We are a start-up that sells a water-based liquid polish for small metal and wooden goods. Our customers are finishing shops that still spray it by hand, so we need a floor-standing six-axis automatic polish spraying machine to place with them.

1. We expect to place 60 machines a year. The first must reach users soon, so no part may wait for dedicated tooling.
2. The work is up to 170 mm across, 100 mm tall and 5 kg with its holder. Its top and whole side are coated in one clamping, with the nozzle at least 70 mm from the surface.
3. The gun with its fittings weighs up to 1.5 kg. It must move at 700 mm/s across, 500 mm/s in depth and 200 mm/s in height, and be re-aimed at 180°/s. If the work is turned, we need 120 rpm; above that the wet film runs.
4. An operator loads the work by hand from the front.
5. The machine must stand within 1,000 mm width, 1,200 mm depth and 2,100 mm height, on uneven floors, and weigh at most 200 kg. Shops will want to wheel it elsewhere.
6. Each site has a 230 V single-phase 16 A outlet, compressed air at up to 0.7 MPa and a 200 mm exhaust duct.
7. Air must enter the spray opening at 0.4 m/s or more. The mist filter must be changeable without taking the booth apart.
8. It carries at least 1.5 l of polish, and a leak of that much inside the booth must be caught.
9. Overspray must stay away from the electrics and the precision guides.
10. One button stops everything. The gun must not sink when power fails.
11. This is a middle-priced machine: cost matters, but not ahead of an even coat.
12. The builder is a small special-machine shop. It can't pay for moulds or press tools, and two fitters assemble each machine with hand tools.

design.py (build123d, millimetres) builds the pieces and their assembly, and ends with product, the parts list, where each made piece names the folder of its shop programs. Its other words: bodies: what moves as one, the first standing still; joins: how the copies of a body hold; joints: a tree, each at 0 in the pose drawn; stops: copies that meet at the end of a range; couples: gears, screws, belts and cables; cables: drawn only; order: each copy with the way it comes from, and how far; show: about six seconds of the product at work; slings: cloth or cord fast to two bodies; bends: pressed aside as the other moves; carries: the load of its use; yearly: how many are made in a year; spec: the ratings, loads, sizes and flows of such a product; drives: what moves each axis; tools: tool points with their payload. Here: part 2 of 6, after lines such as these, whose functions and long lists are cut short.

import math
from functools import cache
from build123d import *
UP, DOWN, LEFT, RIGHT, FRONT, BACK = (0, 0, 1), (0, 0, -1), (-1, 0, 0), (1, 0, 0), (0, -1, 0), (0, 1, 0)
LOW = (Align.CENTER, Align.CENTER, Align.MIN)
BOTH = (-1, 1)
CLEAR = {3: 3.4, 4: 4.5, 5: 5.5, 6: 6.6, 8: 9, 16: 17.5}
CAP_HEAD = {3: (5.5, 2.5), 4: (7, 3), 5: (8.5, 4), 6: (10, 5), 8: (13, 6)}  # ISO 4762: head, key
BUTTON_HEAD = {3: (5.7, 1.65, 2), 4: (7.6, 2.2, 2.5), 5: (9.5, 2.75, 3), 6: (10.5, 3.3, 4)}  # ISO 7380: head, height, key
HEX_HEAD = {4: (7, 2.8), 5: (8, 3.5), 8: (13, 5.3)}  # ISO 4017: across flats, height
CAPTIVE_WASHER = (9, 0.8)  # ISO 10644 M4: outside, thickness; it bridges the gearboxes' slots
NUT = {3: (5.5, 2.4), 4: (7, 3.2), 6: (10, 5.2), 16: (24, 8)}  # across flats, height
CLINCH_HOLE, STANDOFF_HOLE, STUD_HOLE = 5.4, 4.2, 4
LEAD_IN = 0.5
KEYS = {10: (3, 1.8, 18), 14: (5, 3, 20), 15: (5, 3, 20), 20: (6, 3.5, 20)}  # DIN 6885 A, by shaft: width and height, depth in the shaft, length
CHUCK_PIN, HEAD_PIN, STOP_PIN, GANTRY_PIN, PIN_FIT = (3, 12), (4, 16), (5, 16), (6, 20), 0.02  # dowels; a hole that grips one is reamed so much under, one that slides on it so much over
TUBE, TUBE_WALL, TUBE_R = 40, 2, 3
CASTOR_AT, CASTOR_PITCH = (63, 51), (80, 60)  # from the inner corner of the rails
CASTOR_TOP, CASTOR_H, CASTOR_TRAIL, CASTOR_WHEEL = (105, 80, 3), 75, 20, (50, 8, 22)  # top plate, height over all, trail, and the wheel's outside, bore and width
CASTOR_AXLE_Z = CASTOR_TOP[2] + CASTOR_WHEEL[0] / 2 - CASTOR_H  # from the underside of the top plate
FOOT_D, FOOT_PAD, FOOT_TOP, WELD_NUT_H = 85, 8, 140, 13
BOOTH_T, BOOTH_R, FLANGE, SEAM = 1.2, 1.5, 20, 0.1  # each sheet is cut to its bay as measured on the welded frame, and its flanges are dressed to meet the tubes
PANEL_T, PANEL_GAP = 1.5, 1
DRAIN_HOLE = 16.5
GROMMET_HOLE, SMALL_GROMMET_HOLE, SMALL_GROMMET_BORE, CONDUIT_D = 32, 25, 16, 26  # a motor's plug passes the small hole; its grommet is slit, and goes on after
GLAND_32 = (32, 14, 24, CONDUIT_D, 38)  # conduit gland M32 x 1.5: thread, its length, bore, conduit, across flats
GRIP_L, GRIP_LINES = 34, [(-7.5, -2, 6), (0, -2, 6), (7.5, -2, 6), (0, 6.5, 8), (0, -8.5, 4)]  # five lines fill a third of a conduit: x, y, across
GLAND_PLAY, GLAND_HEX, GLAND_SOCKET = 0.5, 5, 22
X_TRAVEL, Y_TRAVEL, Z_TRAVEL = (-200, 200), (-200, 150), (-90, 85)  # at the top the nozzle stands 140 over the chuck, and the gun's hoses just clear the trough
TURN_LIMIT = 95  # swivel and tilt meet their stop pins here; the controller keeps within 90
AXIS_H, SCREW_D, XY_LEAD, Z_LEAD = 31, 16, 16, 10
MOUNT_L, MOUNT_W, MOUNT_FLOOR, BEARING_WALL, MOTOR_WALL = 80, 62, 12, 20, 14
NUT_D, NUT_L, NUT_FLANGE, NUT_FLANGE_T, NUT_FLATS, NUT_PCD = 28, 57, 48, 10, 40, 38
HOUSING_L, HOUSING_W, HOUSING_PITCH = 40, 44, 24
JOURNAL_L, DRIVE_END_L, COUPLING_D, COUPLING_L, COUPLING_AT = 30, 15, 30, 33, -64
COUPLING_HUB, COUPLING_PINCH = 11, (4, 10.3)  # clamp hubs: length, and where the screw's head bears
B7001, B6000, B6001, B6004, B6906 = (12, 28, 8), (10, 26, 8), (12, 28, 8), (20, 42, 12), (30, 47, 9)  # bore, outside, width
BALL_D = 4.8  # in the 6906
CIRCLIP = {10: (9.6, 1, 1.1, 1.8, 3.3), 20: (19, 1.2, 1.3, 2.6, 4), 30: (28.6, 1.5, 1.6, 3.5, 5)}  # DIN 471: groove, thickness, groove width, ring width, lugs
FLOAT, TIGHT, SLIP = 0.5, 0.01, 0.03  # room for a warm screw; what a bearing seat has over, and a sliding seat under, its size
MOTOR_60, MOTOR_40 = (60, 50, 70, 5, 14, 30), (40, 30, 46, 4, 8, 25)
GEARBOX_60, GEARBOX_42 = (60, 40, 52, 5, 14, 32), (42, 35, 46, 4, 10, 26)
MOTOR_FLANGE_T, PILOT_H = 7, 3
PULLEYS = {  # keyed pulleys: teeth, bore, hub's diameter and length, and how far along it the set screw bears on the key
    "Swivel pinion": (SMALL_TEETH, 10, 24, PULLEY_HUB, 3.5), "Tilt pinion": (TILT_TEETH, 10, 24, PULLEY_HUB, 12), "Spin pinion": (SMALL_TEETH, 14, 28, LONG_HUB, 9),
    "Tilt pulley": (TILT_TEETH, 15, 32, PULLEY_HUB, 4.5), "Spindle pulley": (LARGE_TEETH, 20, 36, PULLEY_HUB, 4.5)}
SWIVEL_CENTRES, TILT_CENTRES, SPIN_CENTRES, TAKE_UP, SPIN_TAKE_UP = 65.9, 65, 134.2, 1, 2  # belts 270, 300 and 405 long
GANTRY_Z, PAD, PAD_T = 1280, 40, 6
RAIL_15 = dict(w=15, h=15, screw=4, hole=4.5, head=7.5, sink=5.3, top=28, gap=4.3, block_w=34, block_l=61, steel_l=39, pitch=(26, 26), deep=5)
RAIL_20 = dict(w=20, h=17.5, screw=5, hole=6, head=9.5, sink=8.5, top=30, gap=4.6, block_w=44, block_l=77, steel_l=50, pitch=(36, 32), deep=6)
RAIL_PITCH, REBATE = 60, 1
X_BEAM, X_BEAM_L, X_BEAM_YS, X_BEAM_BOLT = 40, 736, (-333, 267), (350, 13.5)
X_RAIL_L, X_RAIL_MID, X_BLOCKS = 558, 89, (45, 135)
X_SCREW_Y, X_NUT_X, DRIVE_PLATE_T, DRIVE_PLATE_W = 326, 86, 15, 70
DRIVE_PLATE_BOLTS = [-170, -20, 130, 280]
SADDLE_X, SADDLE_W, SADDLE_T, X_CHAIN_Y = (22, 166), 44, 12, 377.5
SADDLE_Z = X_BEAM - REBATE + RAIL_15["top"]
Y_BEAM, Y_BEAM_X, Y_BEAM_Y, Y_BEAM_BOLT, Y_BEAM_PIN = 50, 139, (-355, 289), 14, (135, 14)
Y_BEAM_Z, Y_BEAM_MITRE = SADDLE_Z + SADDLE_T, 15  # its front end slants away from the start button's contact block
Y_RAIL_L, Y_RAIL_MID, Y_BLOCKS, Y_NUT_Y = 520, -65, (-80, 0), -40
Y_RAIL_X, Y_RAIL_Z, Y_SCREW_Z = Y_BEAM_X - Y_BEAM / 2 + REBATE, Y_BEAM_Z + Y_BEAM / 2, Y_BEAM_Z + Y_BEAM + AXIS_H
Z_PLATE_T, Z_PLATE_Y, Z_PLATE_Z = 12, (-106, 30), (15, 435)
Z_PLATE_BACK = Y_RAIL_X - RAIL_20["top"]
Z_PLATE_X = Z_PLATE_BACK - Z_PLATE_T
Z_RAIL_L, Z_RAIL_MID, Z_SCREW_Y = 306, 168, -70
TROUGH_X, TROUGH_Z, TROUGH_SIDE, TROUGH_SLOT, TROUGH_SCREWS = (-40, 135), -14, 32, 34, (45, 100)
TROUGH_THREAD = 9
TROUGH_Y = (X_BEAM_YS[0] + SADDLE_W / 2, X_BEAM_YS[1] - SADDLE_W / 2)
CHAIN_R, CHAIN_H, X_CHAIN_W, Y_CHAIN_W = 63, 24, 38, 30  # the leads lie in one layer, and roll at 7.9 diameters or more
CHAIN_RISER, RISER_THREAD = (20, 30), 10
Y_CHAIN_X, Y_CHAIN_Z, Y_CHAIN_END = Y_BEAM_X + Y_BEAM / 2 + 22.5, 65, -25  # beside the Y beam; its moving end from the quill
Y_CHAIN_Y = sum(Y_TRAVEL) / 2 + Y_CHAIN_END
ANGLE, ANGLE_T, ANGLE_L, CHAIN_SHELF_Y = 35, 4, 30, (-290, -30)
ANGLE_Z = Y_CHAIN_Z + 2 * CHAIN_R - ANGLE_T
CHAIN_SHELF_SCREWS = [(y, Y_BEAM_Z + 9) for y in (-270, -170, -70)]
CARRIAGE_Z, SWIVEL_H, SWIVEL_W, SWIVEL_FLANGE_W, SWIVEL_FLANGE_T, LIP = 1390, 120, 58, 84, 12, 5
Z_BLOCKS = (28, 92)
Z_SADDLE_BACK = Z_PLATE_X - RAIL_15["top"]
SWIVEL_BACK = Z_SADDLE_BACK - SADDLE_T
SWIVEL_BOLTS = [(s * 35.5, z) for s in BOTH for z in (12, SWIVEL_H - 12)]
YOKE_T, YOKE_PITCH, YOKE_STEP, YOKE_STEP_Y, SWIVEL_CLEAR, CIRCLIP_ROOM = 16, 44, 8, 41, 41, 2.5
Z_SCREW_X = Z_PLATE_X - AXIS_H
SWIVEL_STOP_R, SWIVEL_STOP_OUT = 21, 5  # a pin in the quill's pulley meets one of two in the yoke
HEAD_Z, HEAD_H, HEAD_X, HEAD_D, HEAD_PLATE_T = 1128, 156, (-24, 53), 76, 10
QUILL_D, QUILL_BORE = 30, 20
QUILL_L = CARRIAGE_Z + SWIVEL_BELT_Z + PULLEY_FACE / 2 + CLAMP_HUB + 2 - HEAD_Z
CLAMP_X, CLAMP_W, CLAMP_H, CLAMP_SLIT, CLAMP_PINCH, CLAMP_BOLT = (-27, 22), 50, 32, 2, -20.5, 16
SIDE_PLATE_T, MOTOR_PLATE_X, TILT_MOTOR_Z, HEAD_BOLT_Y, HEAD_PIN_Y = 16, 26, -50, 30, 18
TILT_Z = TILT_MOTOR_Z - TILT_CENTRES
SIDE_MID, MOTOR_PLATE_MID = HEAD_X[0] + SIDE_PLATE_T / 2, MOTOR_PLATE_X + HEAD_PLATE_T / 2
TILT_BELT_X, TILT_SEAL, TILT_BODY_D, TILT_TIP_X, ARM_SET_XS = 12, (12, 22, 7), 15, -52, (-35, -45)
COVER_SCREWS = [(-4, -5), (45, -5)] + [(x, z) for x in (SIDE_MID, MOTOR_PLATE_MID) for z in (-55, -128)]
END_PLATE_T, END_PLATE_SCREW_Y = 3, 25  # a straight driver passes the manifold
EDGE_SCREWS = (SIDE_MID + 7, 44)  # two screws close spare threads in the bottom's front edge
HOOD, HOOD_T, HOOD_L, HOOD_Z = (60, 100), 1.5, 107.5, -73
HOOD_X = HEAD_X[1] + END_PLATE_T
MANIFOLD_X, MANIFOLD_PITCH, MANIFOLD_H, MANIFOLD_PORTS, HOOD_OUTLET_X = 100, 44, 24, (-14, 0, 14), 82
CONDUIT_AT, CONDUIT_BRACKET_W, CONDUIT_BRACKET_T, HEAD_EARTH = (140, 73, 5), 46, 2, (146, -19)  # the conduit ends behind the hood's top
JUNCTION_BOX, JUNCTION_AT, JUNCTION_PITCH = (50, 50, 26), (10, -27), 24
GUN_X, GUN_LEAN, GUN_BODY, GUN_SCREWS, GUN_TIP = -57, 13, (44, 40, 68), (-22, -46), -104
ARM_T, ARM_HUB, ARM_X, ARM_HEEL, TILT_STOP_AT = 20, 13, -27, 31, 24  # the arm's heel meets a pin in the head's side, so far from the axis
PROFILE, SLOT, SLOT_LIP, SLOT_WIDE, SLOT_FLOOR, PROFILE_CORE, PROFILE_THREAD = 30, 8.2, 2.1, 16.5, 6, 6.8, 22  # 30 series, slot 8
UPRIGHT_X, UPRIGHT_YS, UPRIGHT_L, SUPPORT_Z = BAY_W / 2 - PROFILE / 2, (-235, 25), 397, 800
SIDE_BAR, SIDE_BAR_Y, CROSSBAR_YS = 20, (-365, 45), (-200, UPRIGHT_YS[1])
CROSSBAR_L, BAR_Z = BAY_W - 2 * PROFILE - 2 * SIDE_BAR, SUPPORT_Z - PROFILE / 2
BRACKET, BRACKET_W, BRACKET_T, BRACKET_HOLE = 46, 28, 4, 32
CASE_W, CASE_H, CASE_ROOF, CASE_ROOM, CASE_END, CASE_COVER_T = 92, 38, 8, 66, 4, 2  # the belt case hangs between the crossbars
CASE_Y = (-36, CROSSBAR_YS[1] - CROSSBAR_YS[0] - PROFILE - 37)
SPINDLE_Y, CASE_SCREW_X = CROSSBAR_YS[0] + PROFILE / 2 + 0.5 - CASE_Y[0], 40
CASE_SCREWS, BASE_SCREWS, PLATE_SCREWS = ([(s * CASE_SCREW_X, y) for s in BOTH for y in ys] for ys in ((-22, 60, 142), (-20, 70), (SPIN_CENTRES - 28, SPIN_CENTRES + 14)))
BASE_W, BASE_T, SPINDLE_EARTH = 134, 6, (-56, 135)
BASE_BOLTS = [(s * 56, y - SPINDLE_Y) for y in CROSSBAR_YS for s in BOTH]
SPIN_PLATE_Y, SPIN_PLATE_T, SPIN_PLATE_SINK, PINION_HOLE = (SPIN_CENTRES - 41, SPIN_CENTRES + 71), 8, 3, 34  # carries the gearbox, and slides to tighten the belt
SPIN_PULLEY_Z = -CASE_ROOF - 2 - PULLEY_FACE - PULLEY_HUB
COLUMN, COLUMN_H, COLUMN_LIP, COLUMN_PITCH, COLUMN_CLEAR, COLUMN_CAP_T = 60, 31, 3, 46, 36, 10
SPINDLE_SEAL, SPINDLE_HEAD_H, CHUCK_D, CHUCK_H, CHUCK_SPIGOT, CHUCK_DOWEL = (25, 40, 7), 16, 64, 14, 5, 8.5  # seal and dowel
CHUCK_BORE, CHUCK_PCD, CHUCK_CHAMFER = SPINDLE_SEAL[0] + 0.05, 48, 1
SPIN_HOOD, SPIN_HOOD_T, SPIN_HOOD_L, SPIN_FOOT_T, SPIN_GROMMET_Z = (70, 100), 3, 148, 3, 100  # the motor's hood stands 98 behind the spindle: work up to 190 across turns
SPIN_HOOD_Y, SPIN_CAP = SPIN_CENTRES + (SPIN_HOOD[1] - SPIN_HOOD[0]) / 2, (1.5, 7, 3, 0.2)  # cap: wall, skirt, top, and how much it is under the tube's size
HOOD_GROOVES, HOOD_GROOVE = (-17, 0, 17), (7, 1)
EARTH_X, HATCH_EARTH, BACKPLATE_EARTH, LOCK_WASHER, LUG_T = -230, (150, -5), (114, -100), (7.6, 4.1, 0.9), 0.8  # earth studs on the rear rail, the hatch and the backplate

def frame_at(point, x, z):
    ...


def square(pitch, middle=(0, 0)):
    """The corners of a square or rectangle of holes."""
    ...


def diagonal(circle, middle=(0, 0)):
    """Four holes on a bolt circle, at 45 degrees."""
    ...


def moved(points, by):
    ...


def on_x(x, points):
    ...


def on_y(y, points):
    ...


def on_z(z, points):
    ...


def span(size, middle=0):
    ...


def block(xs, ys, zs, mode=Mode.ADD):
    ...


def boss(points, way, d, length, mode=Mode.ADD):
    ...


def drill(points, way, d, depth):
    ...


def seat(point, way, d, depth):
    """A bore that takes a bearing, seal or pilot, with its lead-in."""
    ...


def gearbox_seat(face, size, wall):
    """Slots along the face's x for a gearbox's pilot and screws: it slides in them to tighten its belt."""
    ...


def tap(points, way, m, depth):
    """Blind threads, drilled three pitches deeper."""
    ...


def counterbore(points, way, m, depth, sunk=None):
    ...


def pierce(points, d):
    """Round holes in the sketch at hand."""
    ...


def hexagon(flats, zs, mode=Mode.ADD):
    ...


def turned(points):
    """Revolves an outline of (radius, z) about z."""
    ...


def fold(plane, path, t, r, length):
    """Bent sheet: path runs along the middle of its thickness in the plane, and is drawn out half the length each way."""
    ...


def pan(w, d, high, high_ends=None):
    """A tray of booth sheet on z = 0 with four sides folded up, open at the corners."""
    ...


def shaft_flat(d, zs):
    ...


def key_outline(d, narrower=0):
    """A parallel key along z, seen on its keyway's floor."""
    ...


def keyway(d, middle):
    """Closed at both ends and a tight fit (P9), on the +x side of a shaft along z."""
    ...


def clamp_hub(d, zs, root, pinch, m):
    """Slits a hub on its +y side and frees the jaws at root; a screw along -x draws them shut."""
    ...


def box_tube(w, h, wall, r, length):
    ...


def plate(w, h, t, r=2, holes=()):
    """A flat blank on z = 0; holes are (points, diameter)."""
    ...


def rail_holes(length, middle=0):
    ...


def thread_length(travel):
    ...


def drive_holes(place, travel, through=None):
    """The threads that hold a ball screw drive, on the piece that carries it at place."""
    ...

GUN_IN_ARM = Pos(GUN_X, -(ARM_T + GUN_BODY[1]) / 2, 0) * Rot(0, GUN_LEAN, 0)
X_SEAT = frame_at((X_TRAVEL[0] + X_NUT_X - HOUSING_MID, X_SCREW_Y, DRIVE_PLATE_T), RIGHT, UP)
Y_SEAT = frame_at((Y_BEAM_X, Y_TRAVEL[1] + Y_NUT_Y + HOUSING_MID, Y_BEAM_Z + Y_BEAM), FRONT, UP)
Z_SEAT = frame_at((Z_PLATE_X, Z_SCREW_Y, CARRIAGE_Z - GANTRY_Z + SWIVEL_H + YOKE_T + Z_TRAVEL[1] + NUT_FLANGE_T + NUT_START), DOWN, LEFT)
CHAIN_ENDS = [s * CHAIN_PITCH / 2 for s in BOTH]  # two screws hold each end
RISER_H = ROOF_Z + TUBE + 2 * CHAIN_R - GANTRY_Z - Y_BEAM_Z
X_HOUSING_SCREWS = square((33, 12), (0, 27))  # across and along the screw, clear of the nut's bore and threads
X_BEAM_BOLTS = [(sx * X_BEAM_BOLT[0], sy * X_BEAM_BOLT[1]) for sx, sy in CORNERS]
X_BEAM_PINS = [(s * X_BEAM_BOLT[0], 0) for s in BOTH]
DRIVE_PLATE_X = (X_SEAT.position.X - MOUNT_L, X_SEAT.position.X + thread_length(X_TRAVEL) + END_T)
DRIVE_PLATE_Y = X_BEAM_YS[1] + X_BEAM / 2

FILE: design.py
def x_beam(bolts):
    with BuildPart() as beam:
        block(span(X_BEAM_L), span(X_BEAM), (0, X_BEAM))
        block(span(X_BEAM_L), (-X_BEAM / 2, RAIL_15["w"] / 2), (X_BEAM - REBATE, X_BEAM), Mode.SUBTRACT)  # the rail's seat and shoulder
        tap([(x, 0, X_BEAM - REBATE) for x in rail_holes(X_RAIL_L, X_RAIL_MID)], DOWN, 4, 12)
        counterbore(on_z(X_BEAM, X_BEAM_BOLTS), DOWN, 6, X_BEAM, 11)
        if bolts:
            counterbore([(x, -X_BEAM / 2, DRIVE_PLATE_T / 2) for x in bolts], BACK, 6, X_BEAM)
            drill(on_z(0, X_BEAM_PINS), UP, GANTRY_PIN[0] - PIN_FIT, GANTRY_PIN[1] - PAD_T)
    return beam.part


def make_front_beam():
    return x_beam([])


def make_rear_beam():
    return x_beam(DRIVE_PLATE_BOLTS)


def make_drive_plate():
    """Bolted to the back of the rear beam; its origin is the gantry's."""
    with BuildPart() as shelf:
        block(DRIVE_PLATE_X, (DRIVE_PLATE_Y, DRIVE_PLATE_Y + DRIVE_PLATE_W), (0, DRIVE_PLATE_T))
        drive_holes(X_SEAT, X_TRAVEL, DRIVE_PLATE_T)
        tap([(x, DRIVE_PLATE_Y, DRIVE_PLATE_T / 2) for x in DRIVE_PLATE_BOLTS], BACK, 6, 13)
    return shelf.part


X_BLOCK_SCREWS = [p for x in X_BLOCKS for p in square(RAIL_15["pitch"], (x, 0))]
Y_BEAM_BOLTS = [Y_BEAM_X + s * Y_BEAM_BOLT for s in BOTH]
X_HOUSING_IN_SADDLE = [(X_NUT_X - HOUSING_L / 2 + along, X_SCREW_Y - X_BEAM_YS[1] + across) for across, along in X_HOUSING_SCREWS]
Y_BEAM_PINS = [(Y_BEAM_PIN[0], s * Y_BEAM_PIN[1]) for s in BOTH]  # on each saddle; they keep Y square to X, with the screw pushing at one end
RISER_SCREWS = [(X_NUT_X, X_CHAIN_Y - X_BEAM_YS[1] + y) for y in CHAIN_ENDS]


def saddle(inward, tongue):
    with BuildPart() as part:
        with BuildSketch():
            with Locations((sum(SADDLE_X) / 2, 0)):
                Rectangle(SADDLE_X[1] - SADDLE_X[0], SADDLE_W)
            if tongue:  # out to the ball nut and the drag chain
                with Locations((X_NUT_X, 0)):
                    Rectangle(HOUSING_L, X_CHAIN_Y - X_BEAM_YS[1] + 16, align=(Align.CENTER, Align.MIN))
                fillet([v for v in vertices() if abs(v.Y - SADDLE_W / 2) < 0.1 and SADDLE_X[0] < v.X < SADDLE_X[1]], 10)
            fillet([v for v in vertices() if v.X in SADDLE_X or v.Y > SADDLE_W], 3)
        extrude(amount=SADDLE_T)
        counterbore(on_z(SADDLE_T, X_BLOCK_SCREWS), DOWN, 4, SADDLE_T)
        drill([(x, 0, 0) for x in Y_BEAM_BOLTS], UP, 6, SADDLE_T)
        drill(on_z(0, Y_BEAM_PINS), UP, GANTRY_PIN[0] + PIN_FIT, SADDLE_T)
        tap([(x, inward * SADDLE_W / 2, SADDLE_T / 2) for x in TROUGH_SCREWS], (0, -inward, 0), 4, TROUGH_THREAD)
        if tongue:
            counterbore(on_z(SADDLE_T, X_HOUSING_IN_SADDLE), DOWN, 5, SADDLE_T)
            drill(on_z(0, RISER_SCREWS), UP, CLEAR[4], SADDLE_T)
    return part.part


def make_front_saddle():
    return saddle(1, False)


def make_rear_saddle():
    return saddle(-1, True)


def make_chain_riser():
    """Stands on the rear saddle, under the X chain's moving end."""
    with BuildPart() as riser:
        block(span(CHAIN_RISER[0]), span(CHAIN_RISER[1]), (0, RISER_H))
        for z, way in ((0, UP), (RISER_H, DOWN)):
            tap([(0, y, z) for y in CHAIN_ENDS], way, 4, RISER_THREAD)
    return riser.part


def make_y_beam():
    """Its origin is the X carriage's."""
    with BuildPart() as beam:
        block(span(Y_BEAM, Y_BEAM_X), Y_BEAM_Y, (Y_BEAM_Z, Y_BEAM_Z + Y_BEAM))
        split(bisect_by=Plane((Y_BEAM_X, Y_BEAM_Y[0], Y_BEAM_Z), z_dir=Vector(BACK).rotate(Axis.X, -Y_BEAM_MITRE)))
        block((Y_RAIL_X - REBATE, Y_RAIL_X), Y_BEAM_Y, (Y_RAIL_Z - RAIL_20["w"] / 2, Y_BEAM_Z + Y_BEAM), Mode.SUBTRACT)  # the rail's seat and shoulder
        tap([(Y_RAIL_X, y, Y_RAIL_Z) for y in rail_holes(Y_RAIL_L, Y_RAIL_MID)], RIGHT, 5, 14)
        counterbore([(x, y, Y_BEAM_Z + Y_BEAM) for x in Y_BEAM_BOLTS for y in X_BEAM_YS], DOWN, 6, Y_BEAM, 10)
        drill([(x, beam_y + y, Y_BEAM_Z) for x, y in Y_BEAM_PINS for beam_y in X_BEAM_YS], UP, GANTRY_PIN[0] - PIN_FIT, GANTRY_PIN[1] / 2)
        tap(on_x(Y_BEAM_X + Y_BEAM / 2, CHAIN_SHELF_SCREWS), LEFT, 4, 10)
        drive_holes(Y_SEAT, Y_TRAVEL)
    return beam.part


SHELF_X, SHELF_THREADS = Y_BEAM_X + Y_BEAM / 2, [(Y_CHAIN_X + end, Y_CHAIN_Y, Y_CHAIN_Z) for end in CHAIN_ENDS]


def make_chain_shelf():
    """An angle on the Y beam's side, under the Y chain's fixed run; its origin is the X carriage's."""
    with BuildPart() as shelf:
        block((SHELF_X, SHELF_X + ANGLE), CHAIN_SHELF_Y, (Y_CHAIN_Z - ANGLE_T, Y_CHAIN_Z))
        block((SHELF_X, SHELF_X + ANGLE_T), CHAIN_SHELF_Y, (Y_CHAIN_Z - ANGLE_T, Y_CHAIN_Z - ANGLE_T + ANGLE))
        drill(on_x(SHELF_X, CHAIN_SHELF_SCREWS), RIGHT, CLEAR[4], ANGLE_T)
        drill(SHELF_THREADS, DOWN, 4, ANGLE_T)
    return shelf.part


Y_BLOCK_SCREWS = [p for y in Y_BLOCKS for p in square(RAIL_20["pitch"], (y, Y_RAIL_Z))]
Y_HOUSING_SCREWS = square(HOUSING_PITCH, (Y_NUT_Y, Y_SCREW_Z))
ANGLE_SCREWS = [(Y_CHAIN_END + s * 6, ANGLE_Z + 20) for s in BOTH]


def make_z_plate():
    """Rides on the Y blocks and carries the Z rail and drive; its origin is the Y carriage's."""
    (y0, y1), (z0, z1), neck = Z_PLATE_Y, Z_PLATE_Z, Z_SCREW_Y + MOUNT_W / 2 + 5
    shoulder = Z_RAIL_MID + Z_RAIL_L / 2 + 5
    with BuildPart() as part:
        with BuildSketch(Plane.YZ.offset(Z_PLATE_X)):
            Polygon((y0, z0), (y1, z0), (y1, shoulder), (neck, z1 - 40), (neck, z1), (y0, z1), align=None)
            fillet(vertices(), 6)
        extrude(amount=Z_PLATE_T)
        counterbore(on_x(Z_PLATE_X, Y_BLOCK_SCREWS + Y_HOUSING_SCREWS), RIGHT, 5, Z_PLATE_T)
        drill(on_x(Z_PLATE_X, [(0, z) for z in rail_holes(Z_RAIL_L, Z_RAIL_MID)] + ANGLE_SCREWS), RIGHT, 4, Z_PLATE_T)
        drive_holes(Z_SEAT, Z_TRAVEL, Z_PLATE_T)
    return part.part


def make_chain_bracket():
    """Reaches from the Z plate over the Y screw to the Y chain's moving end."""
    reach, mid = Y_CHAIN_X - Z_PLATE_BACK, ANGLE_T / 2
    with BuildPart() as angle:
        fold(Plane.XZ, [(mid, ANGLE), (mid, mid), (reach + Y_CHAIN_W / 2, mid)], ANGLE_T, ANGLE_T, ANGLE_L)
        drill(on_x(0, moved(ANGLE_SCREWS, (-Y_CHAIN_END, -ANGLE_Z))), RIGHT, CLEAR[4], ANGLE_T)
        drill([(reach + end, 0, 0) for end in CHAIN_ENDS], UP, 4, ANGLE_T)
    return angle.part


TROUGH_MID = (sum(TROUGH_X) / 2, sum(TROUGH_Y) / 2)


def make_trough():
    """Hangs from the saddles and closes the roof round the quill."""
    local = lambda points: on_z(0, moved(points, (-TROUGH_MID[0], -TROUGH_MID[1])))
    length = TROUGH_Y[1] - TROUGH_Y[0]
    with BuildPart() as trough:
        pan(TROUGH_X[1] - TROUGH_X[0], length, TROUGH_SIDE, Y_BEAM_Z - TROUGH_Z - 0.5)
        with BuildSketch():
            with Locations(*local([(0, sum(Y_TRAVEL) / 2)])):
                SlotCenterToCenter(Y_TRAVEL[1] - Y_TRAVEL[0] + 6, TROUGH_SLOT, rotation=90)
        extrude(amount=BOOTH_T, mode=Mode.SUBTRACT)
        drill([(x - TROUGH_MID[0], -length / 2, SADDLE_Z + SADDLE_T / 2 - TROUGH_Z) for x in TROUGH_SCREWS], BACK, CLEAR[4], length)
    return trough.part


# ================================================================ Z carriage and swivel
Z_BLOCK_SCREWS = [p for z in Z_BLOCKS for p in square(RAIL_15["pitch"], (0, z))]


def make_z_saddle():
    with BuildPart() as part:
        block((SWIVEL_BACK, Z_SADDLE_BACK), span(SWIVEL_FLANGE_W), (0, SWIVEL_H - 1))
        fillet(part.edges().filter_by(Axis.X), 3)
        counterbore(on_x(SWIVEL_BACK, Z_BLOCK_SCREWS), RIGHT, 4, SADDLE_T)
        drill(on_x(SWIVEL_BACK, SWIVEL_BOLTS), RIGHT, 5, SADDLE_T)
    return part.part


def make_swivel_housing():
    with BuildPart() as housing:
        block((-SWIVEL_W / 2, SWIVEL_BACK), span(SWIVEL_W), (0, SWIVEL_H))
        block((SWIVEL_BACK - SWIVEL_FLANGE_T, SWIVEL_BACK), span(SWIVEL_FLANGE_W), (0, SWIVEL_H))
        drill(on_x(SWIVEL_BACK, SWIVEL_BOLTS), LEFT, CLEAR[5], SWIVEL_FLANGE_T)
        seat((0, 0, SWIVEL_H), DOWN, B6906[1], SWIVEL_H - LIP)
        drill([(0, 0, 0)], UP, SWIVEL_CLEAR, LIP)
        tap(on_z(SWIVEL_H, square(YOKE_PITCH)), DOWN, 5, 12)
    return housing.part


SWIVEL_SLEEVE = (B6906[1] - 0.1, SWIVEL_CLEAR - 1, SWIVEL_H - LIP - 2 * B6906[2])  # outside, bore, length
SPINDLE_SLEEVE = (B6004[1] - 0.1, COLUMN_CLEAR - 1, COLUMN_H - COLUMN_LIP - 2 * B6004[2])


def sleeve(d, bore, length):
    """Keeps two outer rings apart."""
    r, c = d / 2, LEAD_IN
    with BuildPart() as tube:
        turned([(bore / 2, 0), (r - c, 0), (r, c), (r, length - c), (r - c, length), (bore / 2, length)])
    return tube.part


def make_swivel_sleeve():
    return sleeve(*SWIVEL_SLEEVE)


def stop_pins(r, angle):
    """Two pins at r, that angle past the turn's limit each way from where the moving part rests."""
    turn = math.radians(TURN_LIMIT + angle)
    return [(s * r * math.sin(turn), -r * math.cos(turn)) for s in BOTH]


SWIVEL_STOPS = stop_pins(SWIVEL_STOP_R, 2 * math.degrees(math.asin(STOP_PIN[0] / 2 / SWIVEL_STOP_R)))
TILT_STOPS = moved(stop_pins(TILT_STOP_AT, math.degrees(math.asin((ARM_T + STOP_PIN[0]) / 2 / TILT_STOP_AT))), (0, TILT_Z))


def make_yoke():
    """Caps the swivel bearings, and carries the Z nut and the swivel gearbox."""
    half, nut_x, nut_y = SWIVEL_W / 2, Z_SCREW_X + NUT_FLATS / 2, Z_SCREW_Y - NUT_FLANGE / 2
    with BuildPart() as yoke:
        with BuildSketch():
            Polygon((-half, -half - 6), (Z_SCREW_X - NUT_FLATS / 2 - 4, nut_y), (nut_x, nut_y), (nut_x, Z_SCREW_Y + NUT_FLANGE / 2 + 4), (half + 3, -half + 9),
                    (half + 3, SWIVEL_CENTRES + 24), (-half, SWIVEL_CENTRES + 24), align=None)
            fillet(vertices(), 6)
        extrude(amount=YOKE_T)
        block(span(2 * SWIVEL_W), (YOKE_STEP_Y, 2 * SWIVEL_CENTRES), (0, YOKE_STEP), Mode.SUBTRACT)  # lets the gearbox's shaft reach the belt
        drill([(0, 0, 0)], UP, SWIVEL_CLEAR, CIRCLIP_ROOM)
        drill([(0, 0, 0)], UP, QUILL_D + 2, YOKE_T)
        drill(on_z(YOKE_T, SWIVEL_STOPS), DOWN, STOP_PIN[0] - PIN_FIT, STOP_PIN[1] - SWIVEL_STOP_OUT)
        counterbore(on_z(YOKE_T, square(YOKE_PITCH)), DOWN, 5, YOKE_T)
        seat((Z_SCREW_X, Z_SCREW_Y, YOKE_T), DOWN, NUT_D + 0.1, YOKE_T)
        drill(on_z(0, diagonal(NUT_PCD, (Z_SCREW_X, Z_SCREW_Y))), UP, 5, YOKE_T)
        gearbox_seat(frame_at((0, SWIVEL_CENTRES, YOKE_STEP), BACK, UP), GEARBOX_42, YOKE_T - YOKE_STEP)
    return yoke.part


def circlip_groove(d, z):
    groove, _, width, *_ = CIRCLIP[d]
    with BuildSketch(Plane.XY.offset(z)) as ring:
        Circle(d / 2 + 1)
        Circle(groove / 2, mode=Mode.SUBTRACT)
    extrude(ring.sketch, amount=width, mode=Mode.SUBTRACT)


QUILL_BEARING_Z = CARRIAGE_Z + SWIVEL_H - HEAD_Z  # top of the upper bearing, from the quill's foot
QUILL_GROOVES = [QUILL_BEARING_Z, QUILL_BEARING_Z - B6906[2] - CIRCLIP[QUILL_D][2]]
QUILL_CHAMFER = 1


def make_quill():
    """Hollow linear shafting, sold hardened and ground to h6."""
    r, c = QUILL_D / 2, QUILL_CHAMFER
    with BuildPart() as quill:
        turned([(QUILL_BORE / 2, 0), (r - c, 0), (r, c), (r, QUILL_L - c), (r - c, QUILL_L), (QUILL_BORE / 2, QUILL_L)])
        for z in QUILL_GROOVES:
            circlip_groove(QUILL_D, z)
    return quill.part


# ================================================================ head
HEAD_INNER_Z = (HEAD_PLATE_T - HEAD_H, -HEAD_PLATE_T)
HEAD_BOLTS, HEAD_PINS = ([(x, s * y) for x in (SIDE_MID, MOTOR_PLATE_MID) for s in BOTH] for y in (HEAD_BOLT_Y, HEAD_PIN_Y))  # the dowels keep the two tilt bearings in line
CLAMP_BOLTS = [(CLAMP_BOLT, s * CLAMP_BOLT) for s in BOTH] + [(-7, 19.5)]  # the third holds the rear jaw down; the front jaw stays free to close
JUNCTION_SCREWS = [(JUNCTION_AT[0] + s * JUNCTION_PITCH / 2, JUNCTION_AT[1]) for s in BOTH]
MANIFOLD_SCREWS = [(MANIFOLD_X + s * MANIFOLD_PITCH / 2, 0) for s in BOTH]


def cover_threads(xs, zs):
    for s in BOTH:
        tap(on_y(s * HEAD_D / 2, [(x, z) for x, z in COVER_SCREWS if xs[0] < x < xs[1] and zs[0] < z < zs[1]]), (0, -s, 0), 3, 7)


def head_wall(xs):
    block(xs, span(HEAD_D), HEAD_INNER_Z)
    for z, way in zip(HEAD_INNER_Z, (UP, DOWN)):
        tap([(sum(xs) / 2, s * HEAD_BOLT_Y, z) for s in BOTH], way, 4, 10)
        drill([(sum(xs) / 2, s * HEAD_PIN_Y, z) for s in BOTH], way, HEAD_PIN[0] - PIN_FIT, HEAD_PIN[1] / 2)
    cover_threads(xs, HEAD_INNER_Z)


def make_quill_clamp():
    with BuildPart() as clamp:
        block(CLAMP_X, span(CLAMP_W), (0, CLAMP_H))
        fillet(clamp.edges().filter_by(Axis.Z).group_by(Axis.X)[-1], 6)
        chamfer(clamp.edges().filter_by(Axis.Z).group_by(Axis.X)[0], 1)
        seat((0, 0, CLAMP_H), DOWN, QUILL_D, CLAMP_H)
        drill(on_z(0, CLAMP_BOLTS), UP, CLEAR[4], CLAMP_H)
        counterbore([(CLAMP_PINCH, -CLAMP_W / 2, CLAMP_H / 2)], BACK, 5, CLAMP_W / 2)
        drill([(CLAMP_PINCH, 0, CLAMP_H / 2)], BACK, 5, CLAMP_W / 2)
        block((CLAMP_X[0], 0), span(CLAMP_SLIT), (0, CLAMP_H), Mode.SUBTRACT)
    return clamp.part


def make_head_top():
    with BuildPart() as top:
        block(HEAD_X, span(HEAD_D), (-HEAD_PLATE_T, 0))
        counterbore(on_z(0, HEAD_BOLTS), DOWN, 4, HEAD_PLATE_T)
        drill(on_z(0, HEAD_PINS), DOWN, HEAD_PIN[0] + PIN_FIT, HEAD_PLATE_T)
        drill(on_z(0, CLAMP_BOLTS), DOWN, 4, HEAD_PLATE_T)
        tap([(HEAD_X[1], s * END_PLATE_SCREW_Y, -HEAD_PLATE_T / 2) for s in BOTH], LEFT, 3, 7)
        cover_threads(HEAD_X, (-HEAD_PLATE_T, 0))
    return top.part


def make_head_bottom():
    with BuildPart() as bottom:
        block(HEAD_X, span(HEAD_D + 2 * PANEL_T), (0, HEAD_PLATE_T))
        fillet(bottom.edges().filter_by(Axis.Z), 1)
        counterbore(on_z(0, HEAD_BOLTS), UP, 4, HEAD_PLATE_T)
        drill(on_z(0, HEAD_PINS), UP, HEAD_PIN[0] + PIN_FIT, HEAD_PLATE_T)
        tap([(x, -HEAD_D / 2 - PANEL_T, HEAD_PLATE_T / 2) for x in EDGE_SCREWS], BACK, 3, 7)
        tap([(HEAD_X[1], s * END_PLATE_SCREW_Y, HEAD_PLATE_T / 2) for s in BOTH], LEFT, 3, 7)
    return bottom.part


def make_head_side():
    inner = HEAD_X[0] + SIDE_PLATE_T
    with BuildPart() as side:
        head_wall((HEAD_X[0], inner))
        seat((inner, 0, TILT_Z), LEFT, B6001[1], B6001[2])
        seat((HEAD_X[0], 0, TILT_Z), RIGHT, TILT_SEAL[1], SIDE_PLATE_T)
        tap(on_x(HEAD_X[0], JUNCTION_SCREWS), RIGHT, 3, 7)
        drill(on_x(HEAD_X[0], TILT_STOPS), RIGHT, STOP_PIN[0] - PIN_FIT, STOP_PIN[1] / 2)
    return side.part


def make_head_motor_plate():
    with BuildPart() as wall:
        head_wall((MOTOR_PLATE_X, MOTOR_PLATE_X + HEAD_PLATE_T))
        seat((MOTOR_PLATE_X, 0, TILT_Z), RIGHT, B6001[1], B6001[2])
        drill([(MOTOR_PLATE_X, 0, TILT_Z)], RIGHT, TILT_SEAL[1], HEAD_PLATE_T)
        gearbox_seat(frame_at((MOTOR_PLATE_X + HEAD_PLATE_T, 0, TILT_MOTOR_Z), UP, LEFT), GEARBOX_42, HEAD_PLATE_T)
    return wall.part


def make_head_cover():
    """Its x and y are the head's x and z."""
    with BuildPart() as cover:
        with BuildSketch():
            with Locations(((HEAD_X[0] + HOOD_X) / 2, HEAD_INNER_Z[0] / 2)):
                RectangleRounded(HOOD_X - HEAD_X[0], -HEAD_INNER_Z[0] - 0.4, 1)
            pierce(COVER_SCREWS, CLEAR[3])
        extrude(amount=PANEL_T)
    return cover.part


END_PLATE_SCREWS = [(s * END_PLATE_SCREW_Y, z) for s in BOTH for z in (-HEAD_PLATE_T / 2, HEAD_PLATE_T / 2 - HEAD_H)]


def make_head_end_plate():
    """Its x and y are the head's y and z."""
    with BuildPart() as end:
        with BuildSketch():
            with Locations((0, -HEAD_H / 2)):
                RectangleRounded(HEAD_D - 0.4, HEAD_H, 1)
            with Locations((0, HOOD_Z)):
                RectangleRounded(HOOD[0] - 2 * HOOD_T, HOOD[1] - 2 * HOOD_T, 2, mode=Mode.SUBTRACT)
            pierce(END_PLATE_SCREWS, CLEAR[3])
        extrude(amount=END_PLATE_T)
    return end.part


def make_tilt_hood():
    with BuildPart() as hood:
        box_tube(*HOOD, HOOD_T, TUBE_R, HOOD_L)
        drill([(0, HOOD[1] / 2, x - HOOD_X) for x, _ in MANIFOLD_SCREWS], FRONT, CLEAR[3], HOOD_T)
        drill([(0, -HOOD[1] / 2, HOOD_OUTLET_X - HOOD_X)], BACK, SMALL_GROMMET_HOLE, HOOD_T)
    return hood.part


def make_tilt_hood_cap():
    with BuildPart() as cap:
        plate(*HOOD, HOOD_T, TUBE_R)
    return cap.part


def make_conduit_bracket():
    """Welded to the hood's back; its y and z are the head's."""
    (_, y, z), t = CONDUIT_AT, CONDUIT_BRACKET_T
    foot, face, knee = (HOOD[0] + t) / 2, y - t / 2, HOOD_Z + HOOD[1] / 2 - TUBE_R
    with BuildPart() as bracket:
        fold(Plane.YZ, [(foot, knee - 30), (foot, knee), (face, knee), (face, z + CONDUIT_BRACKET_W / 2)], t, t, CONDUIT_BRACKET_W)
        drill([(0, y, z)], FRONT, GLAND_32[0] + GLAND_PLAY, t)
    return bracket.part


TILT_END_X = MOTOR_PLATE_X + B6001[2]
TILT_FLAT, TILT_KEY_X = (ARM_SET_XS[1] - 4, ARM_SET_XS[0] + 4), TILT_BELT_X - 4


def tilt_shaft_ends():
    """The outline of each end, from its tip to the body."""
    r, tip, body, c = (B6001[0] + TIGHT) / 2, (B6001[0] - SLIP) / 2, (TILT_BODY_D - SLIP) / 2, LEAD_IN
    shoulder = HEAD_X[0] + SIDE_PLATE_T + 0.1
    seat_start = shoulder - B6001[2] - c
    return ([(tip - c, TILT_TIP_X), (tip, TILT_TIP_X + c), (tip, seat_start - c), (r, seat_start), (r, shoulder), (body, shoulder)],
            [(r - c, TILT_END_X), (r, TILT_END_X - c), (r, MOTOR_PLATE_X), (body, MOTOR_PLATE_X)])


def make_tilt_shaft():
    """z is the head's x."""
    long, short = tilt_shaft_ends()
    with BuildPart() as shaft:
        turned([(0, TILT_TIP_X), *long, *short[::-1], (0, TILT_END_X)])
        shaft_flat(B6001[0], TILT_FLAT)
        keyway(TILT_BODY_D, TILT_KEY_X)
    return shaft.part


def on_gun(x, z):
    """A point of the gun in the plane of its arm."""
    p = (GUN_IN_ARM * Pos(x, 0, z)).position
    return p.X, p.Z


def make_gun_arm():
    with BuildPart() as arm:
        with BuildSketch(Plane.XZ):
            Polygon((ARM_X, ARM_HUB), on_gun(-ARM_HUB, ARM_HUB - 3), on_gun(-ARM_HUB, GUN_SCREWS[1] - 10), on_gun(ARM_HUB, GUN_SCREWS[1] - 10), (ARM_X, -ARM_HEEL), align=None)
            fillet(vertices(), 3)
        extrude(amount=ARM_T / 2, both=True)
        seat((ARM_X, 0, 0), LEFT, B6001[0], ARM_X - TILT_TIP_X + 3)
        drill([(x, ARM_T / 2, 0) for x in ARM_SET_XS], FRONT, 4, ARM_T / 2)
        counterbore(on_y(ARM_T / 2, [on_gun(0, z) for z in GUN_SCREWS]), FRONT, 5, ARM_T)
    return arm.part


# ================================================================ work support
def profile(length):
    """T-slot profile along z, with an M8 thread in the core at z = 0."""
    half = PROFILE / 2
    side = [(half, SLOT / 2), (half - SLOT_LIP, SLOT / 2), (half - SLOT_LIP, SLOT_WIDE / 2), (half - SLOT_LIP - 2.7, SLOT_WIDE / 2), (SLOT_FLOOR, SLOT / 2 - 0.1)]
    with BuildSketch() as section:
        RectangleRounded(PROFILE, PROFILE, 2)
        with PolarLocations(0, 4):
            Polygon(*side, *[(x, -y) for x, y in side[::-1]], align=None, mode=Mode.SUBTRACT)
        Circle(PROFILE_CORE / 2, mode=Mode.SUBTRACT)
    extrude(section.sketch, amount=length)
    drill([(0, 0, 0)], UP, 8, PROFILE_THREAD)


def make_upright():
    with BuildPart() as upright:
        profile(UPRIGHT_L)
    return upright.part


def make_crossbar():
    with BuildPart() as bar:
        profile(CROSSBAR_L)
        drill([(0, 0, CROSSBAR_L)], DOWN, 8, PROFILE_THREAD)
    return bar.part


def make_side_bar():
    """Along y; the face at x = 0 lies on the uprights. The same piece, turned over, serves the other side."""
    with BuildPart() as bar:
        block((-SIDE_BAR, 0), SIDE_BAR_Y, span(SIDE_BAR))
        counterbore([(0, y, 0) for y in CROSSBAR_YS], LEFT, 8, SIDE_BAR)
        counterbore([(-SIDE_BAR, UPRIGHT_YS[0], 0)], RIGHT, 6, SIDE_BAR)
    return bar.part


# ================================================================ work spindle: z from the top of the crossbars
BASE_Y = (CROSSBAR_YS[0] - PROFILE / 2 - SPINDLE_Y, CROSSBAR_YS[1] + PROFILE / 2 - SPINDLE_Y)
CASE_PLUG = (CASE_W / 2, 0, SPIN_PULLEY_Z + PULLEYS["Spindle pulley"][4])

def make_spindle_base():
    """Lies on both crossbars, round the column and the gearbox's plate; the belt case hangs from it."""
    with BuildPart() as base:
        with BuildSketch():
            with Locations((0, sum(BASE_Y) / 2)):
                RectangleRounded(BASE_W, BASE_Y[1] - BASE_Y[0], 6)
            RectangleRounded(COLUMN + 1, COLUMN + 1, 1, mode=Mode.SUBTRACT)
            with Locations((0, SPIN_PLATE_Y[0] - SPIN_TAKE_UP - 0.5)):
                RectangleRounded(CASE_W + 1, BASE_Y[1], 3, align=(Align.CENTER, Align.MIN), mode=Mode.SUBTRACT)
            pierce(BASE_BOLTS, CLEAR[6])
            pierce(BASE_SCREWS, CLEAR[4])
        extrude(amount=BASE_T)
    return base.part


def make_belt_case():
    with BuildPart() as case:
        with BuildSketch():
            with Locations((0, sum(CASE_Y) / 2)):
                RectangleRounded(CASE_W, CASE_Y[1] - CASE_Y[0], 6)
        extrude(amount=-CASE_H)
        with BuildSketch(Plane.XY.offset(-CASE_H)):
            with Locations((0, sum(CASE_Y) / 2)):
                RectangleRounded(CASE_ROOM, CASE_Y[1] - CASE_Y[0] - 2 * CASE_END, 10)
        extrude(amount=CASE_H - CASE_ROOF, mode=Mode.SUBTRACT)
        tap(on_z(-CASE_H, CASE_SCREWS), UP, 4, 10)
        tap(on_z(0, BASE_SCREWS + PLATE_SCREWS), DOWN, 4, 12)
        drill([(0, 0, 0)], DOWN, B6004[0] + 6, CASE_ROOF)
        drill([(0, SPIN_CENTRES, 0)], DOWN, PINION_HOLE + 2 * SPIN_TAKE_UP, CASE_ROOF)
        drill(on_z(0, square(COLUMN_PITCH)), DOWN, CLEAR[4], CASE_ROOF)
        drill([CASE_PLUG], LEFT, 6, (CASE_W - CASE_ROOM) / 2)  # plugged; the key reaches the pulley's set screw through it
    return case.part


def make_case_cover():
    with BuildPart() as cover:
        plate(CASE_W, CASE_Y[1] - CASE_Y[0], CASE_COVER_T, 6, [(moved(CASE_SCREWS, (0, -sum(CASE_Y) / 2)), CLEAR[4])])
    return cover.part


def make_spin_plate():
    with BuildPart() as slide:
        with BuildSketch():
            with Locations((0, sum(SPIN_PLATE_Y) / 2)):
                RectangleRounded(CASE_W, SPIN_PLATE_Y[1] - SPIN_PLATE_Y[0], 6)
            with Locations(*PLATE_SCREWS):
                SlotCenterToCenter(2 * SPIN_TAKE_UP, CLEAR[4], rotation=90, mode=Mode.SUBTRACT)
            pierce([(0, SPIN_CENTRES)], PINION_HOLE)
        extrude(amount=SPIN_PLATE_T)
        seat((0, SPIN_CENTRES, SPIN_PLATE_T), DOWN, GEARBOX_60[1], PILOT_H + 0.5)
        counterbore(on_z(0, diagonal(GEARBOX_60[2], (0, SPIN_CENTRES))), UP, 5, SPIN_PLATE_T, SPIN_PLATE_SINK)
    return slide.part


def make_column():
    with BuildPart() as column:
        block(span(COLUMN), span(COLUMN), (0, COLUMN_H))
        seat((0, 0, COLUMN_H), DOWN, B6004[1], COLUMN_H - COLUMN_LIP)
        drill([(0, 0, 0)], UP, COLUMN_CLEAR, COLUMN_LIP)
        tap(on_z(0, square(COLUMN_PITCH)), UP, 4, 10)
        tap(on_z(COLUMN_H, square(COLUMN_PITCH)), DOWN, 4, 10)
    return column.part


def make_spindle_sleeve():
    return sleeve(*SPINDLE_SLEEVE)


def make_column_cap():
    with BuildPart() as cap:
        plate(COLUMN, COLUMN, COLUMN_CAP_T, 1, [([(0, 0)], COLUMN_CLEAR)])
        seat((0, 0, COLUMN_CAP_T), DOWN, SPINDLE_SEAL[1], SPINDLE_SEAL[2])
        counterbore(on_z(COLUMN_CAP_T, square(COLUMN_PITCH)), DOWN, 4, COLUMN_CAP_T)
    return cap.part


SPINDLE_END, SPINDLE_TOP = SPIN_PULLEY_Z - 1, COLUMN_H + SPINDLE_HEAD_H
SPINDLE_GROOVE, SPINDLE_KEY_Z = COLUMN_H - B6004[2] - CIRCLIP[B6004[0]][2], SPINDLE_END + 2 + KEYS[B6004[0]][2] / 2


def spindle_outline():
    r, tail, head, c, seat_start = (B6004[0] + TIGHT) / 2, (B6004[0] - SLIP) / 2, SPINDLE_SEAL[0] / 2, LEAD_IN, COLUMN_LIP - 2
    return [(tail - c, SPINDLE_END), (tail, SPINDLE_END + c), (tail, seat_start - c), (r, seat_start), (r, COLUMN_H), (head, COLUMN_H), (head, SPINDLE_TOP - c), (head - c, SPINDLE_TOP)]


def make_spindle():
    with BuildPart() as spindle:
        turned([(0, SPINDLE_END), *spindle_outline(), (0, SPINDLE_TOP)])
        circlip_groove(B6004[0], SPINDLE_GROOVE)
        keyway(B6004[0], SPINDLE_KEY_Z)
        tap([(0, 0, SPINDLE_TOP)], DOWN, 6, 12)
        drill([(CHUCK_DOWEL, 0, SPINDLE_TOP)], DOWN, CHUCK_PIN[0], CHUCK_PIN[1] / 2)
    return spindle.part


def make_chuck():
    """Takes the work's holder on its four threads, and throws overspray clear of the seal."""
    r = CHUCK_D / 2
    with BuildPart() as chuck:
        turned([(0, 0), (r, 0), (r, CHUCK_H - CHUCK_CHAMFER), (r - CHUCK_CHAMFER, CHUCK_H), (0, CHUCK_H)])
        seat((0, 0, 0), UP, CHUCK_BORE, CHUCK_SPIGOT)
        counterbore([(0, 0, CHUCK_H)], DOWN, 6, CHUCK_H, 6)
        drill([(CHUCK_DOWEL, 0, 0)], UP, CHUCK_PIN[0], CHUCK_H)
        drill(on_z(0, diagonal(CHUCK_PCD)), UP, 5, CHUCK_H)
    return chuck.part


def make_spin_hood():
    w, d = SPIN_HOOD
    with BuildPart() as hood:
        box_tube(w, d, SPIN_HOOD_T, SPIN_HOOD_T + 1, SPIN_HOOD_L)
        for x in HOOD_GROOVES:
            block(span(HOOD_GROOVE[0], x), (-d / 2, HOOD_GROOVE[1] - d / 2), (0, SPIN_HOOD_L), Mode.SUBTRACT)
        drill([(0, d / 2, SPIN_GROMMET_Z)], FRONT, SMALL_GROMMET_HOLE, SPIN_HOOD_T)
    return hood.part


def make_spin_hood_cap():
    """Pushed on over the tube's end."""
    wall, skirt, top, grip = SPIN_CAP
    with BuildPart() as cap:
        with BuildSketch(Plane.XY.offset(-skirt)):
            RectangleRounded(*(size + 2 * wall for size in SPIN_HOOD), SPIN_HOOD_T + 1 + wall)
        extrude(amount=skirt + top)
        fillet(cap.edges().group_by(Axis.Z)[-1], 2)
        with BuildSketch():
            RectangleRounded(*(size - grip for size in SPIN_HOOD), SPIN_HOOD_T + 1)
        extrude(amount=-skirt, mode=Mode.SUBTRACT)
    return cap.part


def make_spin_hood_foot():
    with BuildPart() as foot:
        plate(CASE_W, SPIN_PLATE_Y[1] - SPIN_PLATE_Y[0], SPIN_FOOT_T, 6, [(moved(PLATE_SCREWS, (0, -SPIN_HOOD_Y)), CLEAR[4])])
        with BuildSketch():
            RectangleRounded(*(size - 2 * SPIN_HOOD_T for size in SPIN_HOOD), 1)
        extrude(amount=SPIN_FOOT_T, mode=Mode.SUBTRACT)
    return foot.part


# ================================================================ standard parts
def shank(m, length):
    tip = min(0.12 * m, 0.6)
    turned([(0, -length), (m / 2 - tip, -length), (m / 2, tip - length), (m / 2, 0), (0, 0)])


@cache
def make_screw(standard, m, length):
    washer_d, washer_t = CAPTIVE_WASHER
    with BuildPart() as screw:
        shank(m, length - washer_t if standard == "ISO10644" else length)
        if standard == "ISO4762":
            head, key = CAP_HEAD[m]
            turned([(0, 0), (head / 2, 0), (head / 2, 0.9 * m), (0.45 * head, m), (0, m)])
            hexagon(key, (0.45 * m, m), Mode.SUBTRACT)
        elif standard == "ISO7380":
            head, high, key = BUTTON_HEAD[m]
            turned([(0, 0), (head / 2, 0), (head / 2, 0.15 * high), (0.45 * head, 0.4 * high), (0.34 * head, 0.75 * high), (0.2 * head, high), (0, high)])
            hexagon(key, (0.3 * high, high), Mode.SUBTRACT)
        elif standard == "ISO4017":
            hexagon(HEX_HEAD[m][0], (0, HEX_HEAD[m][1]))
        elif standard == "ISO10644":
            Cylinder(washer_d / 2, washer_t, align=LOW)
            hexagon(HEX_HEAD[m][0], (washer_t, washer_t + HEX_HEAD[m][1]))
        else:
            hexagon(m / 2, (-m / 2, 0), Mode.SUBTRACT)
    return screw.part


def make_nut(m, high=None, flats=None):
    with BuildPart() as nut:
        hexagon(flats or NUT[m][0], (0, high or NUT[m][1]))
        Hole(m / 2)
    return nut.part


def make_ring(outside, bore, high):
    with BuildPart() as ring:
        Cylinder(outside / 2, high, align=LOW)
        Hole(bore / 2)
    return ring.part


def make_bearing_ring(size, outer):
    bore, outside, width = size
    split = bore + 0.32 * (outside - bore)
    return make_ring(outside, split + 0.6, width) if outer else make_ring(split, bore, width)


def make_quill_bearing_ring(outer):
    """The quill is a push fit in both; the lower inner ring floats on it, and only its balls locate it."""
    bore, outside, width = B6906
    with BuildPart() as half:
        add(make_bearing_ring(B6906, outer))
        with Locations((0, 0, width / 2)):
            Torus((bore + outside) / 4, BALL_D / 2 + 0.02 * outer, mode=Mode.SUBTRACT if outer else Mode.ADD)
    return half.part


def make_circlip(d):
    groove, t, _, wide, lug = CIRCLIP[d]
    r, gap = groove / 2, 0.18 * d
    with BuildPart() as clip:
        with BuildSketch():
            with Locations((0, 0.2 * wide)):
                Circle(r + 0.8 * wide)
            Rectangle(gap + 2 * lug, r + lug, align=(Align.CENTER, Align.MAX))
            Circle(r + lug, mode=Mode.INTERSECT)
            Circle(r, mode=Mode.SUBTRACT)
            Rectangle(gap, d, align=(Align.CENTER, Align.MAX), mode=Mode.SUBTRACT)
            across = (gap + lug) / 2
            pierce([(s * across, -math.sqrt((r + lug / 2) ** 2 - across**2)) for s in BOTH], 0.45 * lug)
        extrude(amount=t)
    return clip.part


def make_shaft_seal(size):
    r, outside, width = size[0] / 2, size[1] / 2, size[2]
    with BuildPart() as seal:
        turned([(r + 1, 0), (outside, 0), (outside, width), (outside - 1.2, width), (outside - 1.2, 1.5), (r + 2, 1.5), (r + 2, width - 1), (r, width - 1), (r, width - 2)])
    return seal.part


def make_clinch_nut():
    with BuildPart() as nut:
        turned([(2, -0.9), (CLINCH_HOLE / 2, -0.9), (CLINCH_HOLE / 2, 0), (3.95, 0), (3.95, 2), (2, 2)])
    return nut.part


def make_weld_stud(length):
    with BuildPart() as stud:
        Cylinder(2, length, align=LOW)
    return stud.part


def make_clinch_stud():
    with BuildPart() as stud:
        turned([(0, 0), (2, 0), (2, 11.5), (1.5, 12), (0, 12)])
    return stud.part


def make_earth_lug():
    with BuildPart() as lug:
        with BuildSketch():
            Circle(4.25)
            Rectangle(7.6, 3.4, align=(Align.MIN, Align.CENTER))
            Circle(2.15, mode=Mode.SUBTRACT)
        extrude(amount=LUG_T)
        boss([(7, 0, 2)], RIGHT, 4.9, 11)
        drill([(8, 0, 2)], RIGHT, 4, 10)
    return lug.part


def make_dowel(size):
    with BuildPart() as pin:
        Cylinder(size[0] / 2, size[1], align=LOW)
        chamfer(pin.edges().filter_by(GeomType.CIRCLE), 0.3)
    return pin.part


def make_key(d):
    """As it lies in a shaft of diameter d along z."""
    with BuildPart() as key:
        extrude(key_outline(d), amount=KEYS[d][0], dir=RIGHT)
    return key.part


def make_hammer_nut():
    """For slot 8; the slot runs along x, and the underside of its lips is at z = 0."""
    with BuildPart() as nut:
        with BuildSketch(Plane.YZ.offset(-3.9)):
            Polygon((-8, 0), (-8, -2.4), (-6.2, -4.2), (6.2, -4.2), (8, -2.4), (8, 0), (3.9, 0), (3.9, 1.6), (-3.9, 1.6), (-3.9, 0), align=None)
        extrude(amount=7.8, dir=RIGHT)
        Hole(3)
    return nut.part


def make_corner_bracket():
    with BuildPart() as bracket:
        with BuildSketch(Plane.XZ):
            Polygon((0, 0), (BRACKET, 0), (BRACKET, BRACKET_T), (BRACKET_T, BRACKET), (0, BRACKET), align=None)
        extrude(amount=BRACKET_W / 2, both=True)
        block((BRACKET_T, BRACKET), span(BRACKET_W - 6), (BRACKET_T, BRACKET), Mode.SUBTRACT)
        drill([(BRACKET_HOLE, 0, 0)], UP, CLEAR[6], BRACKET_T)
        drill([(0, 0, BRACKET_HOLE)], RIGHT, CLEAR[6], BRACKET_T)
    return bracket.part


def make_profile_cap():
    with BuildPart() as cap:
        plate(PROFILE - 0.4, PROFILE - 0.4, 4)
        boss([(0, 0, 0)], DOWN, PROFILE_CORE + 0.04, 8)
    return cap.part


def make_foot():
    r = FOOT_D / 2
    with BuildPart() as foot:
        turned([(0, FOOT_PAD), (r, FOOT_PAD), (r, FOOT_PAD + 5), (r - 4, FOOT_PAD + 9), (15, 28), (12, 34), (8, 35), (8, FOOT_TOP - 1), (7, FOOT_TOP), (0, FOOT_TOP)])
        hexagon(NUT[16][0], (35, 46))
    return foot.part


def make_foot_pad():
    with BuildPart() as pad:
        Cylinder(FOOT_D / 2, FOOT_PAD, align=LOW)
        fillet(pad.edges().sort_by(Axis.Z)[0], 2)
    return pad.part


def make_castor():
    """Top plate and fork; the underside of the plate is z = 0."""
    w, d, t = CASTOR_TOP
    x, half = CASTOR_TRAIL, CASTOR_WHEEL[2] / 2 + 3.1  # cheeks 3 thick, 0.1 off the wheel
    with BuildPart() as castor:
        plate(w, d, t, 6, [(square(CASTOR_PITCH), CLEAR[8])])
        boss([(0, 0, 0)], DOWN, 44, 12)
        block((-x, x + 10), span(2 * half), (-18, -12))
        for s in BOTH:
            block((x - 10, x + 10), span(3, s * (half - 1.5)), (CASTOR_AXLE_Z - 6, -18))
        boss([(x, -half, CASTOR_AXLE_Z)], BACK, CASTOR_WHEEL[1], 2 * half)
    return castor.part


def make_grommet(hole, bore, sheet):
    r = hole / 2
    with BuildPart() as grommet:
        turned([(bore / 2, -2), (r + 1, -2), (r + 1.5, 0), (r, 0), (r, sheet), (r + 3, sheet), (r + 3, sheet + 2), (bore / 2, sheet + 2)])
    return grommet.part


def make_gland():
    m, length, bore, conduit, flats = GLAND_32
    with BuildPart() as gland:
        boss([(0, 0, 0)], DOWN, m, length)
        hexagon(flats, (0, GLAND_HEX))
        boss([(0, 0, GLAND_HEX)], UP, conduit + 5, GLAND_SOCKET)
        Hole(bore / 2)
        drill([(0, 0, GLAND_HEX + 4)], UP, conduit, GLAND_SOCKET)
    return gland.part


def make_gland_nut():
    return make_nut(GLAND_32[0], GLAND_HEX, GLAND_32[4])


def make_cord_grip():
    """Locks a gland from outside the booth; its rubber insert grips and seals each of the five lines."""
    m, length, *_, flats = GLAND_32
    with BuildPart() as grip:
        Cylinder(flats / 2 - 0.5, GRIP_L, align=(Align.CENTER, Align.CENTER, Align.MAX))
        chamfer(grip.edges().sort_by(Axis.Z)[0], 4)
        for zs in ((-GLAND_HEX, 0), span(10, 12 - GRIP_L)):
            hexagon(flats, zs)
        drill([(0, 0, 0)], DOWN, m, length)
        for x, y, d in GRIP_LINES:
            drill([(x, y, 0)], DOWN, d, GRIP_L)
    return grip.part


def make_drain_plug():
    with BuildPart() as plug:
        turned([(0, -3), (DRAIN_HOLE / 2 + 0.6, -2), (DRAIN_HOLE / 2 + 0.6, 0), (DRAIN_HOLE / 2, 0), (DRAIN_HOLE / 2, BOOTH_T), (11, BOOTH_T), (11, BOOTH_T + 2), (0, BOOTH_T + 2)])
    return plug.part


# ================================================================ guides, screws, motors and belts
def rail_bar(size, length, play):
    w, waist, h = size["w"] / 2 + play, 0.365 * size["w"] + play, size["h"]
    half = [(w, 0), (w, 0.45 * h), (waist, 0.58 * h), (waist, 0.68 * h), (w, 0.8 * h), (w, h + play)]
    with BuildSketch(Plane.YZ) as section:
        Polygon(*half, *[(-y, z) for y, z in half[::-1]], align=None)
    extrude(section.sketch, amount=length / 2, both=True, mode=Mode.SUBTRACT if play else Mode.ADD)


def make_rail(size, length):
    with BuildPart() as rail:
        rail_bar(size, length, 0)
        with Locations(*[(x, 0, size["h"]) for x in rail_holes(length)]):
            CounterBoreHole(size["hole"] / 2, size["head"] / 2, size["sink"])
    return rail.part


def make_rail_block(size):
    with BuildPart() as carriage:
        block(span(size["steel_l"]), span(size["block_w"]), (size["gap"], size["top"]))
        block(span(size["block_l"]), span(size["block_w"] - 1), (size["gap"], size["top"] - 1.2))
        rail_bar(size, size["block_l"], 0.05)
        drill(on_z(size["top"], square(size["pitch"])), DOWN, size["screw"], size["deep"])
    return carriage.part


def make_ball_screw(travel):
    length, end = thread_length(travel), -JOURNAL_L - DRIVE_END_L
    with BuildPart() as screw:
        turned([(0, end), (4.5, end), (5, end + LEAD_IN), (5, -JOURNAL_L), (B7001[0] / 2, -JOURNAL_L), (B7001[0] / 2, 0), (SCREW_D / 2, 0), (SCREW_D / 2, length - 1), (SCREW_D / 2 - 1, length),
                (B6000[0] / 2, length), (B6000[0] / 2, length + 11.5), (4.5, length + 12), (0, length + 12)])
        circlip_groove(B6000[0], length + FLOAT + B6000[2])
    return screw.part


def make_ball_nut():
    with BuildPart() as nut:
        Cylinder(NUT_FLANGE / 2, NUT_FLANGE_T, align=LOW)
        block(span(NUT_FLATS), span(NUT_FLANGE), (0, NUT_FLANGE_T), Mode.INTERSECT)
        Cylinder(NUT_D / 2, NUT_L, align=LOW)
        chamfer(nut.edges().sort_by(Axis.Z)[-1], 0.8)
        Hole(SCREW_D / 2 + 0.2)
        drill(on_z(0, diagonal(NUT_PCD)), UP, CLEAR[5], NUT_FLANGE_T)
    return nut.part


def make_bearing_nut():
    with BuildPart() as nut:
        hexagon(19, (0, 8))
        Cylinder(8.25, 13, align=LOW)
        Hole(B7001[0] / 2)
    return nut.part


COUPLING_HUBS = [((0, COUPLING_HUB - 0.8), COUPLING_HUB - 0.4), ((COUPLING_L - COUPLING_HUB + 0.8, COUPLING_L), COUPLING_L - COUPLING_HUB + 0.4)]  # the jaws, and the cut that frees them
COUPLING_SCREWS = [(*COUPLING_PINCH, sum(zs) / 2) for zs, _ in COUPLING_HUBS]


def make_coupling():
    with BuildPart() as coupling:
        Cylinder(COUPLING_D / 2, COUPLING_L, align=LOW)
        for z in (12.5, 15.75, 19):  # bellows
            with Locations((0, 0, z)):
                add(make_ring(COUPLING_D + 1, COUPLING_D - 8, 1.5), mode=Mode.SUBTRACT)
        Hole(5)
        drill([(0, 0, 0)], UP, MOTOR_60[4], 16)
        for zs, root in COUPLING_HUBS:
            clamp_hub(COUPLING_D, zs, root, COUPLING_PINCH, 4)
    return coupling.part
